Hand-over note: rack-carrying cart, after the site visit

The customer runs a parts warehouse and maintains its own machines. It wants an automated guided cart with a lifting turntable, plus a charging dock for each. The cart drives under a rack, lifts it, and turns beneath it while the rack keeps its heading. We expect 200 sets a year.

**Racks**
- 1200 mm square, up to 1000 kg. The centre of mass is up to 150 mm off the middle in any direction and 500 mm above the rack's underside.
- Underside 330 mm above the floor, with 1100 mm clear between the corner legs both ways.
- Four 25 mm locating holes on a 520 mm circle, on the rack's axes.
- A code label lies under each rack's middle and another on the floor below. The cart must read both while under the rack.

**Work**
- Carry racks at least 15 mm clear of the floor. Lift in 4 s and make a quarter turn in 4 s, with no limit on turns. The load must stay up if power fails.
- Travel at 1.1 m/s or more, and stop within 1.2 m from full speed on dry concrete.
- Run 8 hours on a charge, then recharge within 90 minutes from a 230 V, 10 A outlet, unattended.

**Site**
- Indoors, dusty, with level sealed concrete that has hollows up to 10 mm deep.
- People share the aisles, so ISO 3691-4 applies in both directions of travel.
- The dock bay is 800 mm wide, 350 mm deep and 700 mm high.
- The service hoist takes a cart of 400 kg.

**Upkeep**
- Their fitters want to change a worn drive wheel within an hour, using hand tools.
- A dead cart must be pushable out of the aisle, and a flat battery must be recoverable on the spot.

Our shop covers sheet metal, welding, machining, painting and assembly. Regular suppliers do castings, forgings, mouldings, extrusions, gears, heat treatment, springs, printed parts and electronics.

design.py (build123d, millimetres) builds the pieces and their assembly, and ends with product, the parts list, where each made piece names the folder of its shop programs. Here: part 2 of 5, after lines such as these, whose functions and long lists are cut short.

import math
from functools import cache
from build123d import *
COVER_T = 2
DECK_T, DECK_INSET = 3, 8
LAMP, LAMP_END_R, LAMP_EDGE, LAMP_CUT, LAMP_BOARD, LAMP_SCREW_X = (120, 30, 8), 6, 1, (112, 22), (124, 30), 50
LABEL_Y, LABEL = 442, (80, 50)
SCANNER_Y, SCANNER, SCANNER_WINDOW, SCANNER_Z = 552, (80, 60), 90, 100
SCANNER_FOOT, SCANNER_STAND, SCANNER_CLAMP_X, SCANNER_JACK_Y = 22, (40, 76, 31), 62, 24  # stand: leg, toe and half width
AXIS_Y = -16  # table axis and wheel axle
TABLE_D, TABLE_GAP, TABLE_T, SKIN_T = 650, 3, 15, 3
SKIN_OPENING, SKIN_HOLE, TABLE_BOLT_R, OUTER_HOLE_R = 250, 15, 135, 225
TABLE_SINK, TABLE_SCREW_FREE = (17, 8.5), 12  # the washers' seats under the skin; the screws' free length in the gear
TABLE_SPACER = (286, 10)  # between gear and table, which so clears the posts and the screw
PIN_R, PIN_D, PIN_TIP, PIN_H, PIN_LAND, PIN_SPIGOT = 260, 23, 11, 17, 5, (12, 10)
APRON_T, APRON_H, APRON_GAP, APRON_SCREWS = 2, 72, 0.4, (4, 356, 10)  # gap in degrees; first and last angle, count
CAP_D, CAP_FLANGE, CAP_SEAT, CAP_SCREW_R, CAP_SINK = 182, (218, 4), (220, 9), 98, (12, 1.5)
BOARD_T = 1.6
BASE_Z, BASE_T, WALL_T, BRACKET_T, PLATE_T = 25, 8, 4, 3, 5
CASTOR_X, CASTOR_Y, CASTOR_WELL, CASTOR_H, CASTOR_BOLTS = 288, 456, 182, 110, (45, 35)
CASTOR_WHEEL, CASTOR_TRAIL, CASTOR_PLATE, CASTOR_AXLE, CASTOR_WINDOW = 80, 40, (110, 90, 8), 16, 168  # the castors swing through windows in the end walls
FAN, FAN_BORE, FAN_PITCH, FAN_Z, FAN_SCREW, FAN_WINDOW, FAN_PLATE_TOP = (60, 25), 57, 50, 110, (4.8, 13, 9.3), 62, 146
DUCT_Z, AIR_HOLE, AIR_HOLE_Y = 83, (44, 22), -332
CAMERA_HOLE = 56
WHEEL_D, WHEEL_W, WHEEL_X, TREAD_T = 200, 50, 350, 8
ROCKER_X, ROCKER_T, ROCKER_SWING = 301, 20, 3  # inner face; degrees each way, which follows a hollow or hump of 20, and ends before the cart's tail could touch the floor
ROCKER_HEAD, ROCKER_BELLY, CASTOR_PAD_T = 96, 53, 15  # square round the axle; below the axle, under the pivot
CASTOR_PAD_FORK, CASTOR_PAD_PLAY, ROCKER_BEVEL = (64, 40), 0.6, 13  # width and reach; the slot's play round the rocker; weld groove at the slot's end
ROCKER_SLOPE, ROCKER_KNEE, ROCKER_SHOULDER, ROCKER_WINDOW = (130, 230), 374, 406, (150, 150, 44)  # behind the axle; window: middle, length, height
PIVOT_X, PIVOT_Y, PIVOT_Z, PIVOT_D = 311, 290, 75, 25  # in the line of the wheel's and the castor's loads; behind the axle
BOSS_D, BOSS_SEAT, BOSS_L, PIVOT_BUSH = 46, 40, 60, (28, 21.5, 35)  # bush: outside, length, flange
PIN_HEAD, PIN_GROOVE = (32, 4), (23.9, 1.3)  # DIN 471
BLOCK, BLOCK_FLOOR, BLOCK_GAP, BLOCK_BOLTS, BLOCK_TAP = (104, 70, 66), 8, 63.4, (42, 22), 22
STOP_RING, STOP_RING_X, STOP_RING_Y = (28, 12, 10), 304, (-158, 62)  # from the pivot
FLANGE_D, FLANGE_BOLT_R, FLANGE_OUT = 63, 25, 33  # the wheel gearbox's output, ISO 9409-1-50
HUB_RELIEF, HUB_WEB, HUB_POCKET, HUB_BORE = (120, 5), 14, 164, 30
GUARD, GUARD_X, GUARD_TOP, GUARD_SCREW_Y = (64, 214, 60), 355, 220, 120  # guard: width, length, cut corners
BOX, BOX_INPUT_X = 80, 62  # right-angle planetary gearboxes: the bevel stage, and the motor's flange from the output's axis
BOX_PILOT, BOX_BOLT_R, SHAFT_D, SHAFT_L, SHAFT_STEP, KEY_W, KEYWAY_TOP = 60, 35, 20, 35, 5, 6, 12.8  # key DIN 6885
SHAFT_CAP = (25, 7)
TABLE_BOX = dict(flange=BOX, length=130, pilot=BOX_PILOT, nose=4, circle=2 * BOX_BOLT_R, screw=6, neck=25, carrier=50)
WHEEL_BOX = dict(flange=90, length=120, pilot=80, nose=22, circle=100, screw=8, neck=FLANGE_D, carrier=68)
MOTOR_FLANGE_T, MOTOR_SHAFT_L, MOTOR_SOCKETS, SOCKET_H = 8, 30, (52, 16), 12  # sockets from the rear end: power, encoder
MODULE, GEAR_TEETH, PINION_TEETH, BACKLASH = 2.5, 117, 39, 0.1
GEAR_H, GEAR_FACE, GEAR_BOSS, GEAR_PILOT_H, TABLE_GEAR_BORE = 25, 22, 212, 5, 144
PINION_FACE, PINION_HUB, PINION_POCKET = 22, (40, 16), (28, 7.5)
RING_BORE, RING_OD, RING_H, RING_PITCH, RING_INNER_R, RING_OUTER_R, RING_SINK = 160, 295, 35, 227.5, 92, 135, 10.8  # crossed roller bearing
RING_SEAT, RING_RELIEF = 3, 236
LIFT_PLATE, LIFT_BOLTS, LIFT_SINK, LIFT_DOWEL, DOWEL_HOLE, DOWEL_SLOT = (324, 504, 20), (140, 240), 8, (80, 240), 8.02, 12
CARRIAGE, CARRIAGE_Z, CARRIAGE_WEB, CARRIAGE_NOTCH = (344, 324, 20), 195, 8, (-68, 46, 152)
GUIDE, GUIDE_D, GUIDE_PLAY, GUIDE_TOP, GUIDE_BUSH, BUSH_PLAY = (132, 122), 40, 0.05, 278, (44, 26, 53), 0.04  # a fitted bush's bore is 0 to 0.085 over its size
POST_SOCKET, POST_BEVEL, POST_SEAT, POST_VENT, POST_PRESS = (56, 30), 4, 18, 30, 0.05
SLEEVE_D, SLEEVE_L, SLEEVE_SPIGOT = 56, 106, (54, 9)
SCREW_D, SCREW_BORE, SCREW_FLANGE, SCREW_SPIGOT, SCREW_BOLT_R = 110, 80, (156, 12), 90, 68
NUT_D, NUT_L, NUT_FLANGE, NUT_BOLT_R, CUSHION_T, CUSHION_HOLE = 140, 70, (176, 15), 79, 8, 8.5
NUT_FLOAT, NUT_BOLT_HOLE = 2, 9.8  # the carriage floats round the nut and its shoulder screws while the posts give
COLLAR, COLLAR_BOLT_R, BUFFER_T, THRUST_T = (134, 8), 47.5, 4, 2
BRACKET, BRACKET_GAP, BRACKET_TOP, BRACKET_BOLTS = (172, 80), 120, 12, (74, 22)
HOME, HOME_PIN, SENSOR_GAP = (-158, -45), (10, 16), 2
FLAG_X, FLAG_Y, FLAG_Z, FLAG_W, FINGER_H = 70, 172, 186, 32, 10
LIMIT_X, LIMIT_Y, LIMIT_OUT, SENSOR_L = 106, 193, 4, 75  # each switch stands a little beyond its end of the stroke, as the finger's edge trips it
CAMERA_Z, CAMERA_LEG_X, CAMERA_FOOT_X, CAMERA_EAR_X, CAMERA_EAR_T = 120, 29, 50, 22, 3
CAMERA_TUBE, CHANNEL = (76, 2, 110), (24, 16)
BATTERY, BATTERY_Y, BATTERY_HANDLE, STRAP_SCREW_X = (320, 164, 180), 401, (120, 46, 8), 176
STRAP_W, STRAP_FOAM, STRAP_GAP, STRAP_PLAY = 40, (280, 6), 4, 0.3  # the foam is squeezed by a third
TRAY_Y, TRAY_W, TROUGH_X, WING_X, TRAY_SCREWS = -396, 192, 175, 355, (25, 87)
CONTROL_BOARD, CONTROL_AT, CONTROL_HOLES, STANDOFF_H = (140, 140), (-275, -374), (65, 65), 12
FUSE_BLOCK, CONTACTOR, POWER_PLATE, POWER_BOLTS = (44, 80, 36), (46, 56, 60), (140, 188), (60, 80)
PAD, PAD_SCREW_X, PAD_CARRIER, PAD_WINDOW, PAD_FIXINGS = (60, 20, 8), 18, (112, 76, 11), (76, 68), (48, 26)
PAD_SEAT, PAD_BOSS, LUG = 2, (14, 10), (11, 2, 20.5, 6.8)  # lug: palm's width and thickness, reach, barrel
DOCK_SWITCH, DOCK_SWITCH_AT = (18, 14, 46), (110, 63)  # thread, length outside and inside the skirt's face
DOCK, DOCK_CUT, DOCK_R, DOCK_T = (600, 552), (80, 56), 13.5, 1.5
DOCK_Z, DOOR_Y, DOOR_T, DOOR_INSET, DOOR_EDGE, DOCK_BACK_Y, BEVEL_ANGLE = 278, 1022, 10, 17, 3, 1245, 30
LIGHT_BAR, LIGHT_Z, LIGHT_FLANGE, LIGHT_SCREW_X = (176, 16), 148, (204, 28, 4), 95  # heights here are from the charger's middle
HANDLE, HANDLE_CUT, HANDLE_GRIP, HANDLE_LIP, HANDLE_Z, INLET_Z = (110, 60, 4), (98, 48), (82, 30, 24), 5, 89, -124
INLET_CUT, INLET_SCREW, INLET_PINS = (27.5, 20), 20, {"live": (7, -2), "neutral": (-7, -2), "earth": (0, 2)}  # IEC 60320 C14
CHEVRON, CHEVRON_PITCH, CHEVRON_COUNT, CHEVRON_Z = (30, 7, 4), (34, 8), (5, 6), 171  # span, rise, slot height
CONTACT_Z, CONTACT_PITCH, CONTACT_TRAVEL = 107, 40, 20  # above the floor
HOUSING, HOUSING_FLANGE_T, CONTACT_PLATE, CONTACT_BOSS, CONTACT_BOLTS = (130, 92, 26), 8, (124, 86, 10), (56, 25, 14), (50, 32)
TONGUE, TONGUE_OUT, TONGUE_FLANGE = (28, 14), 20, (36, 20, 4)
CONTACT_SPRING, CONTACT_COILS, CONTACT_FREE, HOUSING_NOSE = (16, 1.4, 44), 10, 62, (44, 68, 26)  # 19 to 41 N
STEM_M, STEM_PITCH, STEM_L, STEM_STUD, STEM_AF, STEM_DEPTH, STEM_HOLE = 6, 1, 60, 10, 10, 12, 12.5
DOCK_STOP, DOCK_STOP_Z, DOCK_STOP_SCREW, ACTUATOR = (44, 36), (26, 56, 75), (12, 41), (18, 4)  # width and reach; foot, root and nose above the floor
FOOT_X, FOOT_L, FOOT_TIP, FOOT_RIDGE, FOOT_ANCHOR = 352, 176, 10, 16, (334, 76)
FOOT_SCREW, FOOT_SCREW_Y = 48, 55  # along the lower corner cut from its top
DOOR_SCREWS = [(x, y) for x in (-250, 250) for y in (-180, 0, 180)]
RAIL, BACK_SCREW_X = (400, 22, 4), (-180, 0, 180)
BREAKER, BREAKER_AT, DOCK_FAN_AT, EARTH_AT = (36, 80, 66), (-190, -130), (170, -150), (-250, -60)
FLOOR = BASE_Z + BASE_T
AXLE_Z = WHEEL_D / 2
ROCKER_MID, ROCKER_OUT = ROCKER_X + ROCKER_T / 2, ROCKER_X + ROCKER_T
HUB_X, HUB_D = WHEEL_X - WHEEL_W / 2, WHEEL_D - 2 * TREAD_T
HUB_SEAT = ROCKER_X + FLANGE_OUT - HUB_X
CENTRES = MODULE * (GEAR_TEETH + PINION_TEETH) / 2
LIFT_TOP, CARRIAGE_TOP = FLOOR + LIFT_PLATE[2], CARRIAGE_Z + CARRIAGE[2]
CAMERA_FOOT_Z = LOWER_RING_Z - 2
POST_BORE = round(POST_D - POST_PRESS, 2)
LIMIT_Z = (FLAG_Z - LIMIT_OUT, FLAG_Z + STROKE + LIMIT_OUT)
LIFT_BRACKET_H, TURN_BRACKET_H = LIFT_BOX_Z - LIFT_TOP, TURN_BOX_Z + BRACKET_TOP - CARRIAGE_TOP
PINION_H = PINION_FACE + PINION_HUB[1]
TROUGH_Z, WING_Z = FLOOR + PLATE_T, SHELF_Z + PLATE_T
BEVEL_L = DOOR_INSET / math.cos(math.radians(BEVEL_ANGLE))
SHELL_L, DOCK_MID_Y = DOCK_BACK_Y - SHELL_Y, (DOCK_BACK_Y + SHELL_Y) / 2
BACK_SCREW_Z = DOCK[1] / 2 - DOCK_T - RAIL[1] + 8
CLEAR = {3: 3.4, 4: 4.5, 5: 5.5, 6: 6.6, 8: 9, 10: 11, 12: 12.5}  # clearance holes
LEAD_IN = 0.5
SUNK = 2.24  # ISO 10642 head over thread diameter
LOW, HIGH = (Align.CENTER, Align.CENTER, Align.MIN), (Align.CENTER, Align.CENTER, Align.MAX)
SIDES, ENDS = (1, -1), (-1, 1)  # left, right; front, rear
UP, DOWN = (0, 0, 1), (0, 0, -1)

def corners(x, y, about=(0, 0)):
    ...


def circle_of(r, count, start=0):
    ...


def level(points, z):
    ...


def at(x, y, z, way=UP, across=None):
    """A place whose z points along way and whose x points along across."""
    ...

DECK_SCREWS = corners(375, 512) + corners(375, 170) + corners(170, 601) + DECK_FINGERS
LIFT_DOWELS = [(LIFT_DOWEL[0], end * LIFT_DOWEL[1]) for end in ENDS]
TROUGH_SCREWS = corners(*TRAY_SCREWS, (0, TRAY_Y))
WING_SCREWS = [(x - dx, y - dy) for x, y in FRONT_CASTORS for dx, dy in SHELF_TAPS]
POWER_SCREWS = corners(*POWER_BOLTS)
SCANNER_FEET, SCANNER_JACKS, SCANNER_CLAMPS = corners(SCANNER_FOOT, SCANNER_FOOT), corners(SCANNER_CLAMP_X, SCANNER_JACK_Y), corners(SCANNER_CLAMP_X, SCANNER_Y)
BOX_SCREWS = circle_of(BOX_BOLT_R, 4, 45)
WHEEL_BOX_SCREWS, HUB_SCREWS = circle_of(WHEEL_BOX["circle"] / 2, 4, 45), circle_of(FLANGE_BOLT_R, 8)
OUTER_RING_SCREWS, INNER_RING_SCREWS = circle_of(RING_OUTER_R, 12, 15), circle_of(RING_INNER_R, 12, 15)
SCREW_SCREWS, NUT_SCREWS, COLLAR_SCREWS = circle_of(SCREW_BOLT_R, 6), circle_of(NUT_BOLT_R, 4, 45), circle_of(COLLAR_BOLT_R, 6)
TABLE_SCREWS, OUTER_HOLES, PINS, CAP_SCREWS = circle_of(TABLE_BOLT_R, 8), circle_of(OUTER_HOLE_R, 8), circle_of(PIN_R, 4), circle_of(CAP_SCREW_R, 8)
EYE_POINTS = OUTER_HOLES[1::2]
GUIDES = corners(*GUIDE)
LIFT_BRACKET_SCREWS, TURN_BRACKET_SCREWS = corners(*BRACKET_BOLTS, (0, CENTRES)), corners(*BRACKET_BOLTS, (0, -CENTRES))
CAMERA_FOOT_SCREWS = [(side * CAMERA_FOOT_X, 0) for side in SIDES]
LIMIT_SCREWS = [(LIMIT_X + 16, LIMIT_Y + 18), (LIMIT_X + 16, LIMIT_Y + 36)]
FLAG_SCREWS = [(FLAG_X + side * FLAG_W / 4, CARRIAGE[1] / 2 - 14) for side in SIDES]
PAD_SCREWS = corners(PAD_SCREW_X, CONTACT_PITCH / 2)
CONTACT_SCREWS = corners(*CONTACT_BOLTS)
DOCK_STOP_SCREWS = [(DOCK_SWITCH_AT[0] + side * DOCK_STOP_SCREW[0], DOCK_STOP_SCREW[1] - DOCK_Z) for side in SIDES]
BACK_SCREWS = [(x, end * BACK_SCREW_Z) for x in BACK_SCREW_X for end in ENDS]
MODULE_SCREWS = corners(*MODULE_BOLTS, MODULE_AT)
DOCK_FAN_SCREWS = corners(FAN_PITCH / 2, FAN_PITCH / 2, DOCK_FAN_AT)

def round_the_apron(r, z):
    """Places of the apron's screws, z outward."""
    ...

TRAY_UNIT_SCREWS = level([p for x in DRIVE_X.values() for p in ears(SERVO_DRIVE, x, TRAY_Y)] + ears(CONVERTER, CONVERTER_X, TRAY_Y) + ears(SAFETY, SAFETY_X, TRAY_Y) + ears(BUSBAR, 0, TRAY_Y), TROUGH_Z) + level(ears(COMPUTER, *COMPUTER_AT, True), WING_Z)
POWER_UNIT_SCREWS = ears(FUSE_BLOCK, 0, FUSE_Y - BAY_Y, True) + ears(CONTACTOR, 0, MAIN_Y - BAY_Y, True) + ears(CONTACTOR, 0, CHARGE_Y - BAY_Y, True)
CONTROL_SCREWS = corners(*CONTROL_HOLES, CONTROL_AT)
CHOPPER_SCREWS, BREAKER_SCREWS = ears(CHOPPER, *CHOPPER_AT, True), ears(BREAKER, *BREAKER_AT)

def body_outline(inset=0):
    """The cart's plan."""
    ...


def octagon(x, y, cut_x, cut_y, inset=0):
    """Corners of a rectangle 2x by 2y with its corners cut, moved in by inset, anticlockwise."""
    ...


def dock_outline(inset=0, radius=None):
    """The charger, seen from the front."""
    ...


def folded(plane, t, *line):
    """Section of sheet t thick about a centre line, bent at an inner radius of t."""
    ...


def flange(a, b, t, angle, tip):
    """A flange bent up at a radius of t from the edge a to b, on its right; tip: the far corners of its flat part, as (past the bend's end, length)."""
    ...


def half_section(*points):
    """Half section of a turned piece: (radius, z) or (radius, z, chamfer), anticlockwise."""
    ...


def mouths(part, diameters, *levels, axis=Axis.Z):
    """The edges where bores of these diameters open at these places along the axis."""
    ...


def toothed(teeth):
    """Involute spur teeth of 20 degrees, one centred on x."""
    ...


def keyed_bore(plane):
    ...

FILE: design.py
def make_deck():
    with BuildPart() as part:
        with BuildSketch():
            add(body_outline(DECK_INSET))
            with Locations((0, AXIS_Y)):
                Circle(TABLE_D / 2 + TABLE_GAP, mode=Mode.SUBTRACT)
            with Locations((0, LABEL_Y)):
                Rectangle(*LABEL, mode=Mode.SUBTRACT)
        extrude(amount=DECK_T)
        with Locations(*level(DECK_SCREWS, DECK_T)):
            CounterSinkHole(4.8 / 2, SUNK * 4 / 2, counter_sink_angle=90)
    return part.part


def make_name_plate():
    with BuildPart() as part:
        with BuildSketch():
            RectangleRounded(LABEL[0] + 24, LABEL[1] + 24, 4)
        extrude(amount=1)
    return part.part


def make_lamp_lens():
    """Its shoulder lies on the band, its spigot in the window."""
    with BuildPart() as part:
        Box(*LAMP, align=LOW)
        fillet(part.edges().filter_by(Axis.Y).group_by(Axis.Z)[-1], LAMP_END_R)
        with BuildSketch(Plane.YZ) as edges:
            Rectangle(LAMP[1], LAMP[2], align=(Align.CENTER, Align.MIN))
            chamfer(edges.vertices().group_by(Axis.Y)[-1], LAMP_EDGE)
        extrude(amount=LAMP[0], both=True, mode=Mode.INTERSECT)
        with BuildSketch():
            RectangleRounded(LAMP_CUT[0] - 0.8, LAMP_CUT[1] - 0.8, 3)
        extrude(amount=-COVER_T)
        with BuildSketch(Plane.XY.offset(-COVER_T)):
            RectangleRounded(2 * LAMP_SCREW_X - 10, LAMP_CUT[1] - 5, 3.5)  # room for the LEDs
        extrude(amount=6, mode=Mode.SUBTRACT)
        with Locations(*[(side * LAMP_SCREW_X, 0, -COVER_T) for side in SIDES]):
            Cylinder(3 / 2, 8, align=LOW, mode=Mode.SUBTRACT)
    return part.part


def circuit_board(size, holes):
    with BuildPart() as part:
        with BuildSketch():
            RectangleRounded(*size, 2)
            with Locations(*holes):
                Circle(3.2 / 2, mode=Mode.SUBTRACT)
        extrude(amount=BOARD_T)
    return part.part


def make_lamp_board():
    return circuit_board(LAMP_BOARD, [(side * LAMP_SCREW_X, 0) for side in SIDES])


def make_control_board():
    return circuit_board(CONTROL_BOARD, corners(*CONTROL_HOLES))


def make_scanner_bracket():
    """Stands on the base plate, clear of the skirt; four jack screws level the scan plane, and two screws clamp it."""
    t, foot, (leg, toe, half) = PLATE_T, FLOOR - SCANNER_Z + PLATE_T / 2, SCANNER_STAND
    with BuildPart() as part:
        extrude(folded(Plane.XZ, t, (-toe, foot), (-leg, foot), (-leg, -t / 2), (leg, -t / 2), (leg, foot), (toe, foot)), amount=half, both=True)
        for d, spots in ((CLEAR[5], SCANNER_FEET), (5, SCANNER_JACKS), (CLEAR[6], [(side * SCANNER_CLAMP_X, 0) for side in SIDES])):
            with Locations(*spots):
                Hole(d / 2)
    return part.part


def make_pad_carrier():  # insulates the charging pads
    with BuildPart() as part:
        with BuildSketch():
            RectangleRounded(*PAD_CARRIER[:2], 4)
        extrude(amount=-PAD_CARRIER[2])
        with BuildSketch():
            RectangleRounded(PAD_WINDOW[0] - 1, PAD_WINDOW[1] - 1, 4)
        extrude(amount=COVER_T + 1)
        with BuildSketch(Plane.XY.offset(-PAD_SEAT)):
            with GridLocations(0, CONTACT_PITCH, 1, 2):
                RectangleRounded(PAD[0] + 0.4, PAD[1] + 0.4, 3.5)
        extrude(amount=PAD[2], mode=Mode.SUBTRACT)
        with GridLocations(0, CONTACT_PITCH, 1, 2):
            Hole(PAD_BOSS[0] / 2 + 0.25)
        with Locations(*[at(x, y, -PAD_CARRIER[2], DOWN) for x, y in PAD_SCREWS]):
            CounterSinkHole(CLEAR[5] / 2, SUNK * 5 / 2, counter_sink_angle=90)
        with Locations(*corners(*PAD_FIXINGS)):
            Hole(4 / 2)
    return part.part


def make_charging_pad():
    """Its boss stands out behind the carrier, so that the lug is clamped on brass with no plastic between."""
    with BuildPart() as part:
        with BuildSketch():
            RectangleRounded(*PAD[:2], 4)
            with Locations((-PAD_SCREW_X, 0), (PAD_SCREW_X, 0)):
                Circle(5 / 2, mode=Mode.SUBTRACT)
        extrude(amount=PAD[2])
        Cylinder(PAD_BOSS[0] / 2, PAD_BOSS[1], align=HIGH)
        with Locations(at(0, 0, -PAD_BOSS[1], DOWN)):
            Hole(6 / 2, 13)
    return part.part


# ================================================================ bogies
def make_rocker():
    """About the axle: x toward the rear, y up. Its tail lies on the castor pad as a rib."""
    head, pad = ROCKER_HEAD / 2, CASTOR_Y - AXIS_Y - CASTOR_PLATE[1] / 2
    under, over, tail = CASTOR_H - AXLE_Z, CASTOR_H + CASTOR_PAD_T - AXLE_Z, pad + CASTOR_PLATE[1] - 10
    with BuildPart() as part:
        with BuildSketch() as side:
            Polygon((-head, -head), (ROCKER_SLOPE[0], -head), (ROCKER_SLOPE[1], -ROCKER_BELLY), (ROCKER_KNEE, -ROCKER_BELLY), (pad - ROCKER_BEVEL, under), (pad, under + ROCKER_BEVEL), (pad, over),
                    (tail, over), (tail, over + 4), (ROCKER_SHOULDER, head), (-head, head), align=None)
            fillet(side.vertices().group_by(Axis.X)[0], 16)
            with Locations((ROCKER_WINDOW[0], 0)):
                SlotOverall(*ROCKER_WINDOW[1:], mode=Mode.SUBTRACT)
            for d, spots in ((WHEEL_BOX["pilot"], [(0, 0)]), (BOSS_SEAT, [(PIVOT_Y, PIVOT_Z - AXLE_Z)]), (CLEAR[8], WHEEL_BOX_SCREWS)):
                with Locations(*spots):
                    Circle(d / 2, mode=Mode.SUBTRACT)
        extrude(amount=ROCKER_T / 2, both=True)
        chamfer(mouths(part, [WHEEL_BOX["pilot"]], -ROCKER_T / 2, ROCKER_T / 2), LEAD_IN)
    return part.part


def make_pivot_boss():
    """MIG-welded into the rocker, then bored for its bushes; z outward."""
    bore, seat, shoulder, half = PIVOT_BUSH[0] / 2, BOSS_SEAT / 2 - 0.05, ROCKER_OUT - PIVOT_X, BOSS_L / 2
    with BuildPart() as part:
        revolve(half_section((bore, -half, 1), (seat, -half, 0.5), (seat, shoulder), (BOSS_D / 2, shoulder), (BOSS_D / 2, half, 0.5), (bore, half, 1)), Axis.Z)
    return part.part


def make_castor_pad():
    """The left one; the right one is turned over. Its fork straddles the rocker. MIG: the groove at the slot's end is filled from below, then fillets of 7 run all round."""
    (width, reach), middle, front = CASTOR_PAD_FORK, ROCKER_MID - CASTOR_X, -CASTOR_PLATE[1] / 2
    with BuildPart() as part:
        with BuildSketch() as plan:
            RectangleRounded(*CASTOR_PLATE[:2], 6)
            with Locations((middle, front)):
                RectangleRounded(width, 2 * reach, 6)
                Rectangle(ROCKER_T + CASTOR_PAD_PLAY, reach, align=(Align.CENTER, Align.MAX), mode=Mode.SUBTRACT)
            fillet(plan.vertices().sort_by_distance((middle - width / 2, front))[0], 6)
            with Locations(*corners(*CASTOR_BOLTS)):
                Circle(8 / 2, mode=Mode.SUBTRACT)
        extrude(amount=CASTOR_PAD_T / 2, both=True)
    return part.part


def make_pivot_block():
    """It stands in the rear bulkhead's window, and is screwed on from under the base plate."""
    with BuildPart() as part:
        Box(*BLOCK, align=LOW)
        with Locations((0, 0, BLOCK_FLOOR)):
            Box(BLOCK_GAP, BLOCK[1], BLOCK[2], align=LOW, mode=Mode.SUBTRACT)
        with Locations(at(0, 0, PIVOT_Z - FLOOR, (1, 0, 0))):
            Hole(PIVOT_D / 2)
        with Locations(*corners(*BLOCK_BOLTS)):
            Cylinder(8 / 2, BLOCK_TAP, align=LOW, mode=Mode.SUBTRACT)
        chamfer(mouths(part, [PIVOT_D], -BLOCK[0] / 2, BLOCK[0] / 2, axis=Axis.X), LEAD_IN)
        chamfer(part.edges().filter_by(Axis.Y).group_by(Axis.Z)[-1].sort_by(Axis.X)[1:3], 2 * LEAD_IN)
    return part.part


def make_pivot_pin():
    """Under its head on z = 0; groove for a DIN 471 circlip."""
    r, groove, (floor, wide), (head, high) = PIVOT_D / 2 - 0.015, -BLOCK[0] - 0.1, PIN_GROOVE, PIN_HEAD
    with BuildPart() as part:
        revolve(half_section((0, groove - 5), (r, groove - 5, 1), (r, groove - wide), (floor / 2, groove - wide), (floor / 2, groove), (r, groove), (r, 0), (head / 2, 0), (head / 2, high, 0.5), (0, high)), Axis.Z)
    return part.part


def make_wheel_hub():
    """Centred on the gearbox's output flange, ISO 9409-1-50, and clamped to it by eight screws."""
    r, relief, web = HUB_D / 2, HUB_RELIEF[0] / 2, HUB_SEAT + HUB_WEB
    with BuildPart() as part:
        revolve(half_section((relief, 0, 0.5), (r, 0), (r, WHEEL_W), (HUB_POCKET / 2, WHEEL_W, 0.5), (HUB_POCKET / 2, web, 3), (HUB_BORE / 2, web), (HUB_BORE / 2, HUB_SEAT),
                             (FLANGE_D / 2, HUB_SEAT), (FLANGE_D / 2, HUB_RELIEF[1], LEAD_IN), (relief, HUB_RELIEF[1])), Axis.Z)
        with Locations(*HUB_SCREWS):
            Hole(CLEAR[6] / 2)
    return part.part


def make_tread():
    with BuildPart() as part:
        revolve(half_section((HUB_D / 2, 0), (WHEEL_D / 2, 0, 3), (WHEEL_D / 2, WHEEL_W, 3), (HUB_D / 2, WHEEL_W)), Axis.Z)
    return part.part


def make_wheel_guard():
    """Keeps what the tread throws off away from the lift's gears."""
    t, leg, cut, top, toe = COVER_T, GUARD[1] / 2, GUARD[2], GUARD_TOP - FLOOR - COVER_T / 2, GUARD_SCREW_Y + 8
    with BuildPart() as part:
        extrude(folded(Plane.YZ, t, (-toe, t / 2), (-leg, t / 2), (-leg, top - cut), (cut - leg, top), (leg - cut, top), (leg, top - cut), (leg, t / 2), (toe, t / 2)), amount=GUARD[0] / 2, both=True)
        with Locations(*[(0, end * GUARD_SCREW_Y) for end in ENDS]):
            Hole(CLEAR[6] / 2)
    return part.part


def tube(outer, inner, length):
    with BuildPart() as part:
        Cylinder(outer / 2, length, align=LOW)
        Hole(inner / 2)
    return part.part


def make_stop_ring():
    return tube(*STOP_RING)


# ================================================================ lift and turn
def make_lift_plate():
    top, floor = LIFT_PLATE[2], CAMERA_FOOT_Z - FLOOR
    with BuildPart() as part:
        with BuildSketch():
            RectangleRounded(*LIFT_PLATE[:2], 12)
            Circle(CAMERA_HOLE / 2, mode=Mode.SUBTRACT)
            with Locations((0, -CENTRES)):
                RectangleRounded(220, 56, 16, mode=Mode.SUBTRACT)
            with Locations((0, CENTRES)):
                RectangleRounded(96, 56, 16, mode=Mode.SUBTRACT)
            for d, spots in ((10, OUTER_RING_SCREWS), (8, LIFT_BRACKET_SCREWS), (DOWEL_HOLE, LIFT_DOWELS[1:]), (5, LIMIT_SCREWS), (4, CAMERA_FOOT_SCREWS)):
                with Locations(*spots):
                    Circle(d / 2, mode=Mode.SUBTRACT)
            with Locations(LIFT_DOWELS[0]):
                SlotOverall(DOWEL_SLOT, DOWEL_HOLE, rotation=90, mode=Mode.SUBTRACT)  # one dowel locates, and this one only clocks
        extrude(amount=top)
        with Locations((0, 0, top)):
            Hole(RING_OD / 2, RING_SEAT)
            Hole(RING_RELIEF / 2, top - floor)
            with Locations(*corners(*LIFT_BOLTS)):
                CounterBoreHole(CLEAR[8] / 2, 7.5, LIFT_SINK)
            with Locations(*GUIDES):
                CounterBoreHole(POST_VENT / 2, POST_BORE / 2, POST_SEAT)  # a post stops on this shoulder, and is pressed out again from below
        chamfer(mouths(part, [RING_OD], top), LEAD_IN)
        with Locations((0, 0, top - CHANNEL[1])):
            Box(CHANNEL[0], CENTRES, top, align=(Align.CENTER, Align.MAX, Align.MIN), mode=Mode.SUBTRACT)  # the cameras' leads and RJ45 plugs pass under the bearing
    return part.part


def make_post_socket():
    """MIG-welded to the lift plate in the bevel at its foot. All four are then bored with the plate and the bearing's seat in one set-up, which stands the posts square."""
    r, high = POST_SOCKET[0] / 2, POST_SOCKET[1]
    with BuildPart() as part:
        revolve(half_section((POST_BORE / 2, 0), (r, 0, POST_BEVEL), (r, high, LEAD_IN), (POST_BORE / 2, high, 2 * LEAD_IN)), Axis.Z)
    return part.part


def make_carriage():
    top, (left, right, notch) = CARRIAGE[2], CARRIAGE_NOTCH
    with BuildPart() as part:
        with BuildSketch() as plan:
            RectangleRounded(*CARRIAGE[:2], 40)
            Rectangle(BRACKET[0], CENTRES + BRACKET[1] / 2, align=(Align.CENTER, Align.MAX))
            fillet(plan.vertices().filter_by(lambda v: abs(v.X) < BRACKET[0] / 2 + 1), 12)
            with Locations((0, -CENTRES - BOX / 2)):
                RectangleRounded(BOX + 4, 2 * BOX + 4, 7, mode=Mode.SUBTRACT)  # the turn gearbox hangs in this fork
            with Locations((left, notch)):
                RectangleRounded(right - left, BOX, 7, align=(Align.MIN, Align.MIN), mode=Mode.SUBTRACT)  # passes the lift gearbox
            for d, spots in ((NUT_D + NUT_FLOAT, [(0, 0)]), (SLEEVE_SPIGOT[0], GUIDES), (10, OUTER_RING_SCREWS), (8, TURN_BRACKET_SCREWS), (NUT_BOLT_HOLE, NUT_SCREWS), (4, FLAG_SCREWS), (12, [HOME])):
                with Locations(*spots):
                    Circle(d / 2, mode=Mode.SUBTRACT)
        extrude(amount=top)
        with Locations((0, 0, top)):
            Hole(RING_OD / 2, RING_SEAT)
            Hole(RING_RELIEF / 2, top - CARRIAGE_WEB)
        chamfer(mouths(part, [RING_OD], top), LEAD_IN)
    return part.part


def make_guide_sleeve():
    """Hangs under the carriage, z = 0, and holds two bushes far apart; MIG-welded from below, then bored."""
    bore, spigot, top = GUIDE_BUSH[0] / 2, SLEEVE_SPIGOT[0] / 2 - 0.05, SLEEVE_SPIGOT[1]
    with BuildPart() as part:
        revolve(half_section((bore, -SLEEVE_L, 1), (SLEEVE_D / 2, -SLEEVE_L, 0.5), (SLEEVE_D / 2, 0), (spigot, 0), (spigot, top, 0.5), (bore, top, 1)), Axis.Z)
    return part.part


def make_nut_cushion():
    """Lets the carriage tilt and shift a little on the ball nut, which so takes only thrust."""
    with BuildPart() as part:
        add(tube(NUT_FLANGE[0], NUT_D + 1, CUSHION_T))
        with Locations(*NUT_SCREWS):
            Hole(CUSHION_HOLE / 2)
    return part.part


def make_lift_buffer():  # softens an end stop
    return tube(COLLAR[0], SCREW_D + 1, BUFFER_T)


def make_thrust_washer():  # its PTFE face keeps the screw from locking on an end stop; its bare back is bonded to the buffer
    return tube(COLLAR[0], SCREW_D + 1, THRUST_T)


def ring_gear(*top):
    """A large gear that sits on a bearing's inner ring, whose face is z = 0; top: its section from the bore's lower edge round to the upper face."""
    pilot = RING_BORE / 2 - 0.015
    with BuildPart() as part:
        revolve(half_section(top[0], (pilot, -GEAR_PILOT_H, 1), (pilot, 0), (GEAR_BOSS / 2, 0), (GEAR_BOSS / 2, GEAR_H), *top[:0:-1]), Axis.Z)
        with BuildSketch(Plane.XY.offset(GEAR_H)):
            add(toothed(GEAR_TEETH))
            Circle(GEAR_BOSS / 2, mode=Mode.SUBTRACT)
        extrude(amount=GEAR_FACE, dir=DOWN)
        with Locations(*level(INNER_RING_SCREWS, GEAR_H)):
            CounterBoreHole(CLEAR[10] / 2, 9, 11, GEAR_H)
    return part.part


def make_screw_gear():
    with BuildPart() as part:
        add(ring_gear((SCREW_SPIGOT / 2, -GEAR_PILOT_H, LEAD_IN), (SCREW_SPIGOT / 2, GEAR_H, LEAD_IN)))
        with Locations(*[at(x, y, -GEAR_PILOT_H, DOWN) for x, y in SCREW_SCREWS]):
            CounterBoreHole(CLEAR[8] / 2, 7.5, 10)
    return part.part


def make_table_gear():
    bore, pilot = TABLE_GEAR_BORE / 2, RING_BORE / 2 - 0.05
    with BuildPart() as part:
        top = GEAR_H + TABLE_SPACER[1] + 4
        add(ring_gear((bore, -GEAR_PILOT_H, LEAD_IN), (bore, top, LEAD_IN), (pilot, top, 1), (pilot, GEAR_H)))
        with Locations(*level(TABLE_SCREWS, GEAR_H)):
            CounterBoreHole(8 / 2, CLEAR[8] / 2, TABLE_SCREW_FREE)
    return part.part


def make_table_spacer():
    """The table gear's pilot reaches through it into the table."""
    with BuildPart() as part:
        add(tube(TABLE_SPACER[0], RING_BORE, TABLE_SPACER[1]))
        with Locations(*TABLE_SCREWS):
            Hole(CLEAR[8] / 2)
    return part.part


def make_pinion():
    with BuildPart() as part:
        revolve(half_section((SHAFT_D / 2, 0, LEAD_IN), (PINION_HUB[0] / 2, 0, LEAD_IN), (PINION_HUB[0] / 2, PINION_HUB[1]), (SHAFT_D / 2, PINION_HUB[1])), Axis.Z)
        extrude(toothed(PINION_TEETH).moved(Location((0, 0, PINION_HUB[1]))), amount=PINION_FACE, dir=UP)
        extrude(keyed_bore(Plane.XY), amount=PINION_H, mode=Mode.SUBTRACT)
        with Locations((0, 0, PINION_H)):
            Hole(PINION_POCKET[0] / 2, PINION_POCKET[1])
    return part.part


def make_shaft_cap():  # draws a pinion against the gearbox shaft's shoulder
    r, t = SHAFT_CAP[0] / 2, SHAFT_CAP[1]
    with BuildPart() as part:
        revolve(half_section((CLEAR[8] / 2, 0), (r, 0), (r, t, LEAD_IN), (CLEAR[8] / 2, t, (SUNK * 8 - CLEAR[8]) / 2)), Axis.Z)
    return part.part


def gearbox_bracket(height, face):
    """A bridge with the gearbox's pilot and bolt circle in its top; the gearbox lies on it at height face. It shifts on its screws to set the backlash."""
    with BuildPart() as part:
        Box(*BRACKET, height, align=LOW)
        Box(BRACKET_GAP, BRACKET[1], height - BRACKET_TOP, align=LOW, mode=Mode.SUBTRACT)
        Hole(BOX_PILOT / 2)
        chamfer(mouths(part, [BOX_PILOT], face), LEAD_IN)
        with Locations(*BOX_SCREWS):
            Hole(CLEAR[6] / 2)
        with Locations(*corners(*BRACKET_BOLTS)):
            Hole(CLEAR[8] / 2)
    return part.part


def make_lift_bracket():
    return gearbox_bracket(LIFT_BRACKET_H, LIFT_BRACKET_H)


def make_turn_bracket():
    return gearbox_bracket(TURN_BRACKET_H, TURN_BRACKET_H - BRACKET_TOP)


def make_stop_collar():
    with BuildPart() as part:
        revolve(half_section((SCREW_BORE / 2, 0), (COLLAR[0] / 2, 0), (COLLAR[0] / 2, COLLAR[1], 0.5), (SCREW_BORE / 2, COLLAR[1], 0.5)), Axis.Z)
        with Locations(*level(COLLAR_SCREWS, COLLAR[1])):
            CounterSinkHole(CLEAR[5] / 2, SUNK * 5 / 2, counter_sink_angle=90)
    return part.part


def make_table_plate():
    with BuildPart() as part:
        Cylinder(TABLE_D / 2 - APRON_T, TABLE_T, align=LOW)
        with Locations(*round_the_apron(TABLE_D / 2 - APRON_T, TABLE_T / 2)):
            Hole(3 / 2, 11)
        with Locations((0, 0, TABLE_T)):
            CounterBoreHole(RING_BORE / 2, CAP_SEAT[0] / 2, CAP_SEAT[1])
            with Locations(*TABLE_SCREWS):
                CounterBoreHole(CLEAR[8] / 2, TABLE_SINK[0] / 2, TABLE_SINK[1])
            with Locations(*PINS):
                CounterBoreHole(CLEAR[6] / 2, PIN_SPIGOT[0] / 2, PIN_SPIGOT[1] - SKIN_T + 0.5)
            # four plugged M12 holes take the eye bolts by which the cart is hoisted
            for d, spots in ((12, EYE_POINTS), (4, CAP_SCREWS), (HOME_PIN[0] - 0.03, [HOME])):
                with Locations(*spots):
                    Hole(d / 2)
        with Locations(*[at(x, y, 0, DOWN) for x, y in PINS]):
            CounterSinkHole(CLEAR[6] / 2, SUNK * 6 / 2, counter_sink_angle=90)
    return part.part


def make_table_apron():
    """An open ring, sprung over the table's rim, that shuts the gap to the deck over the whole stroke."""
    with BuildPart() as part:
        revolve(half_section((TABLE_D / 2 - APRON_T, -APRON_H), (TABLE_D / 2, -APRON_H), (TABLE_D / 2, 0), (TABLE_D / 2 - APRON_T, 0)), Axis.Z, 360 - APRON_GAP)
        with Locations(*round_the_apron(TABLE_D / 2 + 1, -TABLE_T / 2)):
            CounterSinkHole(CLEAR[3] / 2, SUNK * 3 / 2 + 1, 2 * APRON_T, counter_sink_angle=90)
    return part.part


def make_table_skin():
    with BuildPart() as part:
        with BuildSketch():
            Circle(TABLE_D / 2)
            Circle(SKIN_OPENING / 2, mode=Mode.SUBTRACT)
            with Locations(*TABLE_SCREWS, *OUTER_HOLES):
                Circle(SKIN_HOLE / 2, mode=Mode.SUBTRACT)
            with Locations(*PINS):
                Circle(CLEAR[12] / 2, mode=Mode.SUBTRACT)
        extrude(amount=SKIN_T)
    return part.part


def make_locating_pin():
    spigot = PIN_SPIGOT[0] / 2 - 0.03
    with BuildPart() as part:
        revolve(half_section((0, -PIN_SPIGOT[1]), (spigot, -PIN_SPIGOT[1], 0.5), (spigot, 0), (PIN_D / 2, 0), (PIN_D / 2, PIN_LAND), (PIN_TIP / 2, PIN_H), (0, PIN_H)), Axis.Z)
        fillet(part.edges().filter_by(GeomType.CIRCLE).group_by(Axis.Z)[-1], 2)
        with Locations((0, 0, -PIN_SPIGOT[1])):
            Cylinder(6 / 2, 11, align=LOW, mode=Mode.SUBTRACT)
    return part.part


def make_centre_cap():
    """Smoked window for the upward camera."""
    h, r, room = CAP_SEAT[1] + SKIN_T, CAP_D / 2, CAP_D / 2 - 6
    with BuildPart() as part:
        revolve(half_section((0, h - 5), (room, h - 5), (room, 0), (CAP_FLANGE[0] / 2, 0), (CAP_FLANGE[0] / 2, CAP_FLANGE[1]), (r, CAP_FLANGE[1]), (r, h, 0.5), (0, h)), Axis.Z)
        with Locations(*CAP_SCREWS):
            Hole(CLEAR[4] / 2)
        with Locations(*level(CAP_SCREWS, CAP_FLANGE[1])):
            Cylinder(CAP_SINK[0] / 2, CAP_SINK[1], align=HIGH, mode=Mode.SUBTRACT)
    return part.part

def make_camera_bracket():  # stands inside the hollow screw
    t, top, foot = COVER_T, CAMERA_Z - CAMERA_FOOT_Z + COVER_T / 2, CAMERA_FOOT_X + 8
    with BuildPart() as part:
        extrude(folded(Plane.XZ, t, (-foot, t / 2), (-CAMERA_LEG_X, t / 2), (-CAMERA_LEG_X, top), (CAMERA_LEG_X, top), (CAMERA_LEG_X, t / 2), (foot, t / 2)), amount=15, both=True)
        with Locations(*CAMERA_FOOT_SCREWS):
            Hole(CLEAR[4] / 2)
        with Locations((-CAMERA_EAR_X, 0), (CAMERA_EAR_X, 0)):
            Hole(CLEAR[3] / 2)
    return part.part


def make_camera_tube():  # keeps the cameras' leads off the turning screw
    return tube(CAMERA_TUBE[0], CAMERA_TUBE[0] - 2 * CAMERA_TUBE[1], CAMERA_TUBE[2])


def make_sensor_bracket():
    t = BRACKET_T
    with BuildPart() as part:
        extrude(folded(Plane.YZ, t, (45, t / 2), (t / 2, t / 2), (t / 2, LIMIT_Z[1] + 13 - LIFT_TOP)).moved(Location((-13, 0, 0))), amount=38, dir=(1, 0, 0))
        with Locations(*[(x - LIMIT_X, y - LIMIT_Y) for x, y in LIMIT_SCREWS]):
            Hole(CLEAR[5] / 2)
        with Locations(*[at(0, 0, z - LIFT_TOP, (0, 1, 0)) for z in LIMIT_Z]):
            Hole(CLEAR[12] / 2)
    return part.part


def make_lift_flag():
    """Its foot and leg stand beside the switches' track, and only its finger reaches into it."""
    t, low = COVER_T, FLAG_Z - FINGER_H / 2 - CARRIAGE_TOP
    with BuildPart() as part:
        extrude(folded(Plane.YZ, t, (FLAG_SCREWS[0][1] - FLAG_Y - 7, t / 2), (0, t / 2), (0, low)), amount=FLAG_W / 2, both=True)
        with Locations((0, 0, low)):
            Box(LIMIT_X + 6 - FLAG_X, t, FINGER_H, align=(Align.MIN, Align.CENTER, Align.MIN))
        with Locations(*[(x - FLAG_X, y - FLAG_Y) for x, y in FLAG_SCREWS]):
            Hole(CLEAR[4] / 2)
    return part.part


# ================================================================ trays
def make_electronics_tray():
    t = PLATE_T
    low, high, leg = TROUGH_Z - t / 2, WING_Z - t / 2, TROUGH_X + t / 2
    with BuildPart() as part:
        extrude(folded(Plane.XZ, t, (-WING_X, high), (-leg, high), (-leg, low), (leg, low), (leg, high), (WING_X, high)), amount=TRAY_W / 2, both=True)
        with BuildSketch(Plane.YZ):
            with Locations((AIR_HOLE_Y - TRAY_Y, DUCT_Z + COVER_T)):
                RectangleRounded(*AIR_HOLE, 4, align=(Align.CENTER, Align.MIN))  # from the air ducts
        extrude(amount=WING_X, both=True, mode=Mode.SUBTRACT)
        with Locations((0, -TRAY_Y)):
            for d, spots in ((CLEAR[6], TROUGH_SCREWS), (CLEAR[5], WING_SCREWS), (4, TRAY_UNIT_SCREWS), (4.2, CONTROL_SCREWS)):
                with Locations(*spots):
                    Hole(d / 2)
    return part.part


def make_power_plate():
    with BuildPart() as part:
        with BuildSketch():
            RectangleRounded(*POWER_PLATE, 6)
            for d, spots in ((CLEAR[5], POWER_SCREWS), (4, POWER_UNIT_SCREWS)):
                with Locations(*spots):
                    Circle(d / 2, mode=Mode.SUBTRACT)
        extrude(amount=PLATE_T)
    return part.part


def make_battery_tray():
    t, lip = COVER_T, BATTERY[1] / 2 + 1.5 * COVER_T
    with BuildPart() as part:
        extrude(folded(Plane.YZ, t, (-lip, 30), (-lip, t / 2), (lip, t / 2), (lip, 30)), amount=STRAP_SCREW_X + 8, both=True)
        with Locations((-STRAP_SCREW_X, 0), (STRAP_SCREW_X, 0)):
            Hole(CLEAR[6] / 2)
    return part.part


def make_battery_strap():
    t, leg, top, foot = COVER_T, BATTERY[0] / 2 + STRAP_PLAY + COVER_T / 2, BATTERY[2] + STRAP_GAP + COVER_T / 2, STRAP_SCREW_X + 8
    with BuildPart() as part:
        extrude(folded(Plane.XZ, t, (-foot, t / 2), (-leg, t / 2), (-leg, top), (leg, top), (leg, t / 2), (foot, t / 2)), amount=STRAP_W / 2, both=True)
        with Locations((-STRAP_SCREW_X, 0), (STRAP_SCREW_X, 0)):
            Hole(CLEAR[6] / 2)
    return part.part


def make_strap_foam():
    with BuildPart() as part:
        Box(STRAP_FOAM[0], STRAP_W, STRAP_FOAM[1], align=HIGH)
    return part.part


# ================================================================ charger: x across, y up from its middle, z toward the cart
def foot_screw_place(side, y):
    """On the outside of the lower corner cut, z into the charger; y along its depth, from the middle."""
    slant = math.atan2(DOCK_CUT[1], DOCK_CUT[0])
    return at(side * (DOCK[0] / 2 - FOOT_SCREW * math.cos(slant)), DOCK_CUT[1] - DOCK[1] / 2 - FOOT_SCREW * math.sin(slant), y, (-side * math.sin(slant), math.cos(slant), 0), UP)


def chevron(way):
    span, rise, height = CHEVRON
    edge = [(-span / 2, -way * rise / 2), (0, way * rise / 2), (span / 2, -way * rise / 2)]
    return [(x, y - height / 2) for x, y in edge] + [(x, y + height / 2) for x, y in edge[::-1]]


def make_charger_shell():
    """One strip rolled round the outline, welded shut underneath."""
    wall = Plane((0, 0, 0), DOWN, (1, 0, 0))
    with BuildPart() as part:
        with BuildSketch():
            add(dock_outline())
            add(dock_outline(DOCK_T), mode=Mode.SUBTRACT)
            Rectangle(0.4, DOCK[1], align=(Align.CENTER, Align.MAX), mode=Mode.SUBTRACT)
        extrude(amount=SHELL_L / 2, both=True)
        with BuildSketch(wall):
            for end in ENDS:
                for column in range(CHEVRON_COUNT[0]):
                    with Locations(((column - (CHEVRON_COUNT[0] - 1) / 2) * CHEVRON_PITCH[0], end * CHEVRON_Z)):
                        with GridLocations(0, CHEVRON_PITCH[1], 1, CHEVRON_COUNT[1]):
                            Polygon(*chevron(end * (-1) ** column), align=None)
            with Locations((0, HANDLE_Z)):
                Rectangle(*HANDLE_CUT)
        extrude(amount=DOCK[0], both=True, mode=Mode.SUBTRACT)
        with BuildSketch(wall):
            with Locations((0, INLET_Z)):
                RectangleRounded(*INLET_CUT, 2)
                with Locations((-INLET_SCREW, 0), (INLET_SCREW, 0)):
                    Circle(CLEAR[3] / 2)
        extrude(amount=-DOCK[0], mode=Mode.SUBTRACT)
        with Locations(*[foot_screw_place(side, end * FOOT_SCREW_Y) for side in SIDES for end in ENDS]):
            Hole(CLEAR[6] / 2, 2 * DOCK_T)
    return part.part


def make_charger_front():
    """A flat behind the door with eight bevelled flanges; its outside is z = 0, and here z points to the back."""
    t, turn, relief = DOCK_T, math.radians(BEVEL_ANGLE), 0.6
    setback = 2 * t * math.tan(turn / 2)
    flat, length = [Vector(*p) for p in octagon(DOCK[0] / 2, DOCK[1] / 2, *DOCK_CUT, DOOR_INSET + setback)], BEVEL_L - setback
    ways = [(b - a).normalized() for a, b in zip(flat, flat[1:] + flat[:1])]
    with BuildPart() as part:
        with BuildSketch():
            Polygon(*flat, align=None)
            with Locations((0, LIGHT_Z)):
                RectangleRounded(LIGHT_FLANGE[0] + 4, LIGHT_FLANGE[1] + 4, 4, mode=Mode.SUBTRACT)
            with Locations(*DOOR_SCREWS):
                Circle(CLEAR[3] / 2, mode=Mode.SUBTRACT)
            with Locations(*[(-x, y) for x, y in DOCK_STOP_SCREWS]):
                Circle(CLEAR[6] / 2, mode=Mode.SUBTRACT)
            with Locations((0, CONTACT_Z - DOCK_Z)):
                with Locations(*CONTACT_SCREWS):
                    Circle(CLEAR[6] / 2, mode=Mode.SUBTRACT)
                RectangleRounded(HOUSING_NOSE[0] + 4, HOUSING_NOSE[1] + 4, 8, mode=Mode.SUBTRACT)
        extrude(amount=t)
        for k, way in enumerate(ways):
            tip = []
            for other in (ways[k - 1], ways[(k + 1) % 8]):
                mitre = math.tan(math.radians(way.get_angle(other)) / 2)
                past, rounding = (DOOR_INSET + setback) * mitre, DOCK_R * mitre ** 2 / 2
                tip.append([(past - rounding * mitre, length - rounding), (past - DOCK_R * mitre / 2, length)])
            add(flange(flat[k] + way * relief, flat[(k + 1) % 8] - way * relief, t, BEVEL_ANGLE, tip))
    return part.part


def make_charger_rail():
    t = RAIL[2]
    with BuildPart() as part:
        extrude(folded(Plane.YZ, t, (-RAIL[1], t / 2), (-t / 2, t / 2), (-t / 2, RAIL[1])), amount=RAIL[0] / 2, both=True)
        with Locations(*[(x, BACK_SCREW_Z - DOCK[1] / 2 + DOCK_T) for x in BACK_SCREW_X]):
            Hole(4 / 2)
    return part.part


def make_charger_back():
    with BuildPart() as part:
        with BuildSketch():
            add(dock_outline(DOCK_T + 0.5))
            with Locations(*BACK_SCREWS, *MODULE_SCREWS, *DOCK_FAN_SCREWS, *BREAKER_SCREWS, EARTH_AT):
                Circle(CLEAR[4] / 2, mode=Mode.SUBTRACT)
            with Locations(DOCK_FAN_AT):
                with GridLocations(0, 7, 1, 6):
                    SlotOverall(FAN_BORE - 8, 4.5, mode=Mode.SUBTRACT)
        extrude(amount=COVER_T)
    return part.part


def make_charger_door():
    with BuildPart() as part:
        extrude(dock_outline(DOOR_INSET, 5), amount=DOOR_T)
        chamfer(part.edges().group_by(Axis.Z)[-1], DOOR_EDGE)
        with BuildSketch():
            with Locations((0, LIGHT_Z)):
                SlotOverall(*LIGHT_BAR)
            with Locations(*DOCK_STOP_SCREWS):
                Circle(CLEAR[6] / 2)
            with Locations((0, CONTACT_Z - DOCK_Z)):
                with Locations(*CONTACT_SCREWS):
                    Circle(CLEAR[6] / 2)
                RectangleRounded(HOUSING_NOSE[0] + 0.6, HOUSING_NOSE[1] + 0.6, 6)
        extrude(amount=DOOR_T, mode=Mode.SUBTRACT)
        with Locations(*DOOR_SCREWS, *[(side * LIGHT_SCREW_X, LIGHT_Z) for side in SIDES]):
            Cylinder(3 / 2, 8, align=LOW, mode=Mode.SUBTRACT)
    return part.part


def make_light_bar():
    with BuildPart() as part:
        with BuildSketch():
            SlotOverall(LIGHT_BAR[0] - 0.4, LIGHT_BAR[1] - 0.4)
        extrude(amount=DOOR_T)
        with BuildSketch():  # flange behind the door
            RectangleRounded(*LIGHT_FLANGE[:2], 3)
            with Locations((-LIGHT_SCREW_X, 0), (LIGHT_SCREW_X, 0)):
                Circle(CLEAR[3] / 2, mode=Mode.SUBTRACT)
        extrude(amount=-LIGHT_FLANGE[2])
        with BuildSketch(Plane.XY.offset(-LIGHT_FLANGE[2])):
            RectangleRounded(LIGHT_BAR[0] - 2, LIGHT_BAR[1] + 2, 3.5)
        extrude(amount=2.5, mode=Mode.SUBTRACT)
    return part.part


def make_light_board():
    return circuit_board(LIGHT_FLANGE[:2], [(side * LIGHT_SCREW_X, 0) for side in SIDES])


def make_contact_housing():
    with BuildPart() as part:
        with BuildSketch():
            RectangleRounded(*HOUSING[:2], 4)
        extrude(amount=HOUSING_FLANGE_T)
        with BuildSketch():
            RectangleRounded(*CONTACT_PLATE[:2], 3)
        extrude(amount=HOUSING[2])
        with Locations(*CONTACT_SCREWS):
            Hole(CLEAR[6] / 2)
        with BuildSketch():  # reaches through the charger's face and holds the springs
            RectangleRounded(*HOUSING_NOSE[:2], 6)
        extrude(amount=-HOUSING_NOSE[2])
        with BuildSketch(Plane.XY.offset(HOUSING[2])):  # the contacts' flanges slide here
            with GridLocations(0, CONTACT_PITCH, 1, 2):
                RectangleRounded(TONGUE_FLANGE[0] + 1, TONGUE_FLANGE[1] + 1, 3.5)
        extrude(amount=-TONGUE_FLANGE[2] - CONTACT_TRAVEL, mode=Mode.SUBTRACT)
        with Locations((0, 0, HOUSING[2])):
            with GridLocations(0, CONTACT_PITCH, 1, 2):
                CounterBoreHole(STEM_HOLE / 2, CONTACT_SPRING[0] / 2 + 0.5, TONGUE_FLANGE[2] + CONTACT_SPRING[2])
    return part.part


def make_contact_plate():
    with BuildPart() as part:
        with BuildSketch():
            RectangleRounded(*CONTACT_PLATE[:2], 3)
        extrude(amount=CONTACT_PLATE[2])
        with BuildSketch(Plane.XY.offset(CONTACT_PLATE[2])):
            with GridLocations(0, CONTACT_PITCH, 1, 2):
                RectangleRounded(*CONTACT_BOSS[:2], 2)
        extrude(amount=CONTACT_BOSS[2])
        with BuildSketch():
            with GridLocations(0, CONTACT_PITCH, 1, 2):
                RectangleRounded(TONGUE[0], TONGUE[1], 3.5)
        extrude(amount=CONTACT_PLATE[2] + CONTACT_BOSS[2], mode=Mode.SUBTRACT)
        with Locations(*level(CONTACT_SCREWS, CONTACT_PLATE[2])):
            CounterBoreHole(CLEAR[6] / 2, 6.25, 5)
    return part.part


def make_contact():
    with BuildPart() as part:
        with BuildSketch():
            RectangleRounded(TONGUE[0] - 0.2, TONGUE[1] - 0.2, 3.4)
        extrude(amount=CONTACT_PLATE[2] + CONTACT_BOSS[2] + TONGUE_OUT)
        chamfer(part.edges().group_by(Axis.Z)[-1], 2.5)
        with BuildSketch():
            RectangleRounded(*TONGUE_FLANGE[:2], 3.5)
        extrude(amount=-TONGUE_FLANGE[2])
        with Locations((0, 0, -TONGUE_FLANGE[2])):
            Cylinder(6 / 2, STEM_STUD + 4, align=LOW, mode=Mode.SUBTRACT)  # the stem that takes its lead is screwed tight against this face
    return part.part


def make_contact_spring():
    return tube(CONTACT_SPRING[0], CONTACT_SPRING[0] - 2 * CONTACT_SPRING[1], CONTACT_SPRING[2])


def make_dock_stop():
    """About the dock switch's axis. Its nose holds the switch's actuator, and below it trips the cart's bumper."""
    (wide, reach), (foot, root, nose) = DOCK_STOP, (z - DOCK_SWITCH_AT[1] for z in DOCK_STOP_Z)
    with BuildPart() as part:
        with BuildSketch(Plane.YZ):
            Polygon((foot, 0), (root, 0), (nose, reach - ACTUATOR[1]), (nose, reach), (foot, reach), align=None)
        extrude(amount=wide / 2, both=True)
        with Locations((0, 0, reach)):
            Hole(ACTUATOR[0] / 2, ACTUATOR[1])
        with Locations(*[(side * DOCK_STOP_SCREW[0], DOCK_STOP_SCREW[1] - DOCK_SWITCH_AT[1]) for side in SIDES]):
            Cylinder(6 / 2, 18, align=LOW, mode=Mode.SUBTRACT)
    return part.part


def foot_section():
    """Wedge under the charger's lower corner: across from the charger's middle, and above the floor."""
    slope, low = DOCK_CUT[1] / DOCK_CUT[0], DOCK_Z - DOCK[1] / 2
    heel, ridge = DOCK[0] / 2 - DOCK_CUT[0] + 8, DOCK[0] / 2 - FOOT_RIDGE
    height = lambda x: low + (x - DOCK[0] / 2 + DOCK_CUT[0]) * slope
    return [(heel, 0), (FOOT_X, 0), (FOOT_X, FOOT_TIP), (ridge, height(ridge)), (heel, height(heel))]


def make_charger_foot():
    with BuildPart() as part:
        with BuildSketch():
            Polygon(*foot_section(), align=None)
        extrude(amount=FOOT_L / 2, both=True)
        fillet(part.edges().filter_by(Axis.Y).group_by(Axis.X)[-1], 10)
        with Locations(*[at(FOOT_ANCHOR[0], DOCK_CUT[1], end * FOOT_ANCHOR[1], (0, 1, 0)) for end in ENDS]):
            CounterBoreHole(CLEAR[8] / 2, 7.5, DOCK_CUT[1] - FOOT_TIP)  # floor anchors
        with Locations(*[Location((0, DOCK_Z, 0)) * foot_screw_place(1, end * FOOT_SCREW_Y) for end in ENDS]):
            Hole(6 / 2, 14)
    return part.part


# ================================================================ bought units
def motor_case(frame, length, pilot, circle, screw, shaft):
    """Servo motor with brake and encoder: flange on z = 0, sockets toward x."""
    with BuildPart() as part:
        with BuildSketch():
            RectangleRounded(frame, frame, 4)
            with Locations(*circle_of(circle / 2, 4, 45)):
                Circle(CLEAR[screw] / 2, mode=Mode.SUBTRACT)
        extrude(amount=-MOTOR_FLANGE_T)
        with BuildSketch():
            RegularPolygon(frame / 2 - 1, 8, major_radius=False, rotation=22.5)
        extrude(amount=-length)
        Cylinder(pilot / 2, 3, align=LOW)
        with Locations(*[(frame / 2, 0, back - length) for back in MOTOR_SOCKETS]):
            Box(2 * SOCKET_H, 18, 20)
        revolve(half_section((0, 60 - length), (frame / 4 + 0.5, 60 - length), (frame / 4 + 0.5, -14), (shaft / 2 + 0.05, -14), (shaft / 2 + 0.05, 3), (0, 3)), Axis.Z, mode=Mode.SUBTRACT)
    return part.part


def motor_rotor(frame, length, pilot, circle, screw, shaft):
    with BuildPart() as part:
        revolve(half_section((0, 60.1 - length), (frame / 4, 60.1 - length), (frame / 4, -14.1), (shaft / 2, -14.1), (shaft / 2, MOTOR_SHAFT_L, 0.5), (0, MOTOR_SHAFT_L)), Axis.Z)
        with Locations((0, 0, 6)):
            Box(shaft / 2 + 2, 5, MOTOR_SHAFT_L - 8, align=(Align.MIN, Align.CENTER, Align.MIN))  # key
    return part.part


def motor_on(box):
    """A motor's place on a gearbox; its sockets face the way of the output."""
    return at(BOX_INPUT_X, 0, BOX / 2 - box["length"], (-1, 0, 0), UP)


def carrier_section(box, play):
    """Half section of a gearbox's output, from inside up to its neck."""
    end, neck, carrier = 25 - box["length"] - play, box["neck"] / 2 + play, box["carrier"] / 2 + play
    return [(0, end), (12.5 + play, end), (12.5 + play, -45 - play), (carrier, -45 - play), (carrier, play - 25), (neck, play - 25)]


def gearbox_housing(box, motor):
    """Mounting face on z = 0; the motor's flange faces x."""
    with BuildPart() as part:
        with BuildSketch():
            RectangleRounded(box["flange"], box["flange"], 6)
        extrude(amount=-20)
        Cylinder(box["flange"] / 2 - 2, box["length"] - BOX, align=HIGH)
        with BuildSketch(Plane.XY.offset(-box["length"])):
            RectangleRounded(BOX, BOX, 6)
        extrude(amount=BOX)
        Cylinder(box["pilot"] / 2 - 0.01, box["nose"], align=LOW)
        with BuildSketch(Plane(motor_on(box))):
            RectangleRounded(motor["frame"], motor["frame"], 4)
        extrude(amount=BOX_INPUT_X - BOX / 2 + 6)
        with Locations(*circle_of(box["circle"] / 2, 4, 45)):
            Hole(box["screw"] / 2, 17)
        with Locations(motor_on(box)):
            Cylinder(motor["pilot"] / 2, 3.5, align=LOW, mode=Mode.SUBTRACT)
            Cylinder(16.05, MOTOR_SHAFT_L + 4.1, align=LOW, mode=Mode.SUBTRACT)
            Cylinder(8.05, BOX_INPUT_X, align=LOW, mode=Mode.SUBTRACT)
            with Locations(*circle_of(motor["circle"] / 2, 4, 45)):
                Cylinder(motor["screw"] / 2, 15, align=LOW, mode=Mode.SUBTRACT)
        revolve(half_section(*carrier_section(box, 0.05), (box["neck"] / 2 + 0.05, box["nose"]), (0, box["nose"])), Axis.Z, mode=Mode.SUBTRACT)
    return part.part


def gearbox_input(shaft, **motor):
    """Keyed hub and bevel pinion, in the motor's coordinates."""
    hub = MOTOR_SHAFT_L + 4
    with BuildPart() as part:
        revolve(half_section((shaft / 2, 4), (16, 4), (16, hub), (8, hub), (8, BOX_INPUT_X - 13.5), (0, BOX_INPUT_X - 13.5), (0, MOTOR_SHAFT_L), (shaft / 2, MOTOR_SHAFT_L)), Axis.Z)
        Box(shaft / 2 + 2.2, 5, MOTOR_SHAFT_L, align=(Align.MIN, Align.CENTER, Align.MIN), mode=Mode.SUBTRACT)
    return part.part


def make_gearbox_output():
    """Planet carrier and shaft, with its DIN 6885 key and DIN 332 M8 centre hole."""
    with BuildPart() as part:
        revolve(half_section(*carrier_section(TABLE_BOX, 0), (TABLE_BOX["neck"] / 2, SHAFT_STEP), (SHAFT_D / 2 - 0.005, SHAFT_STEP),
                             (SHAFT_D / 2 - 0.005, SHAFT_L, 0.8), (4, SHAFT_L), (4, SHAFT_L - 19), (0, SHAFT_L - 19)), Axis.Z)
        with BuildSketch(Plane.YZ.offset(6.5)):
            with Locations((0, (SHAFT_L + SHAFT_STEP) / 2)):
                SlotOverall(25, KEY_W - 0.01, rotation=90)
        extrude(amount=6)
    return part.part
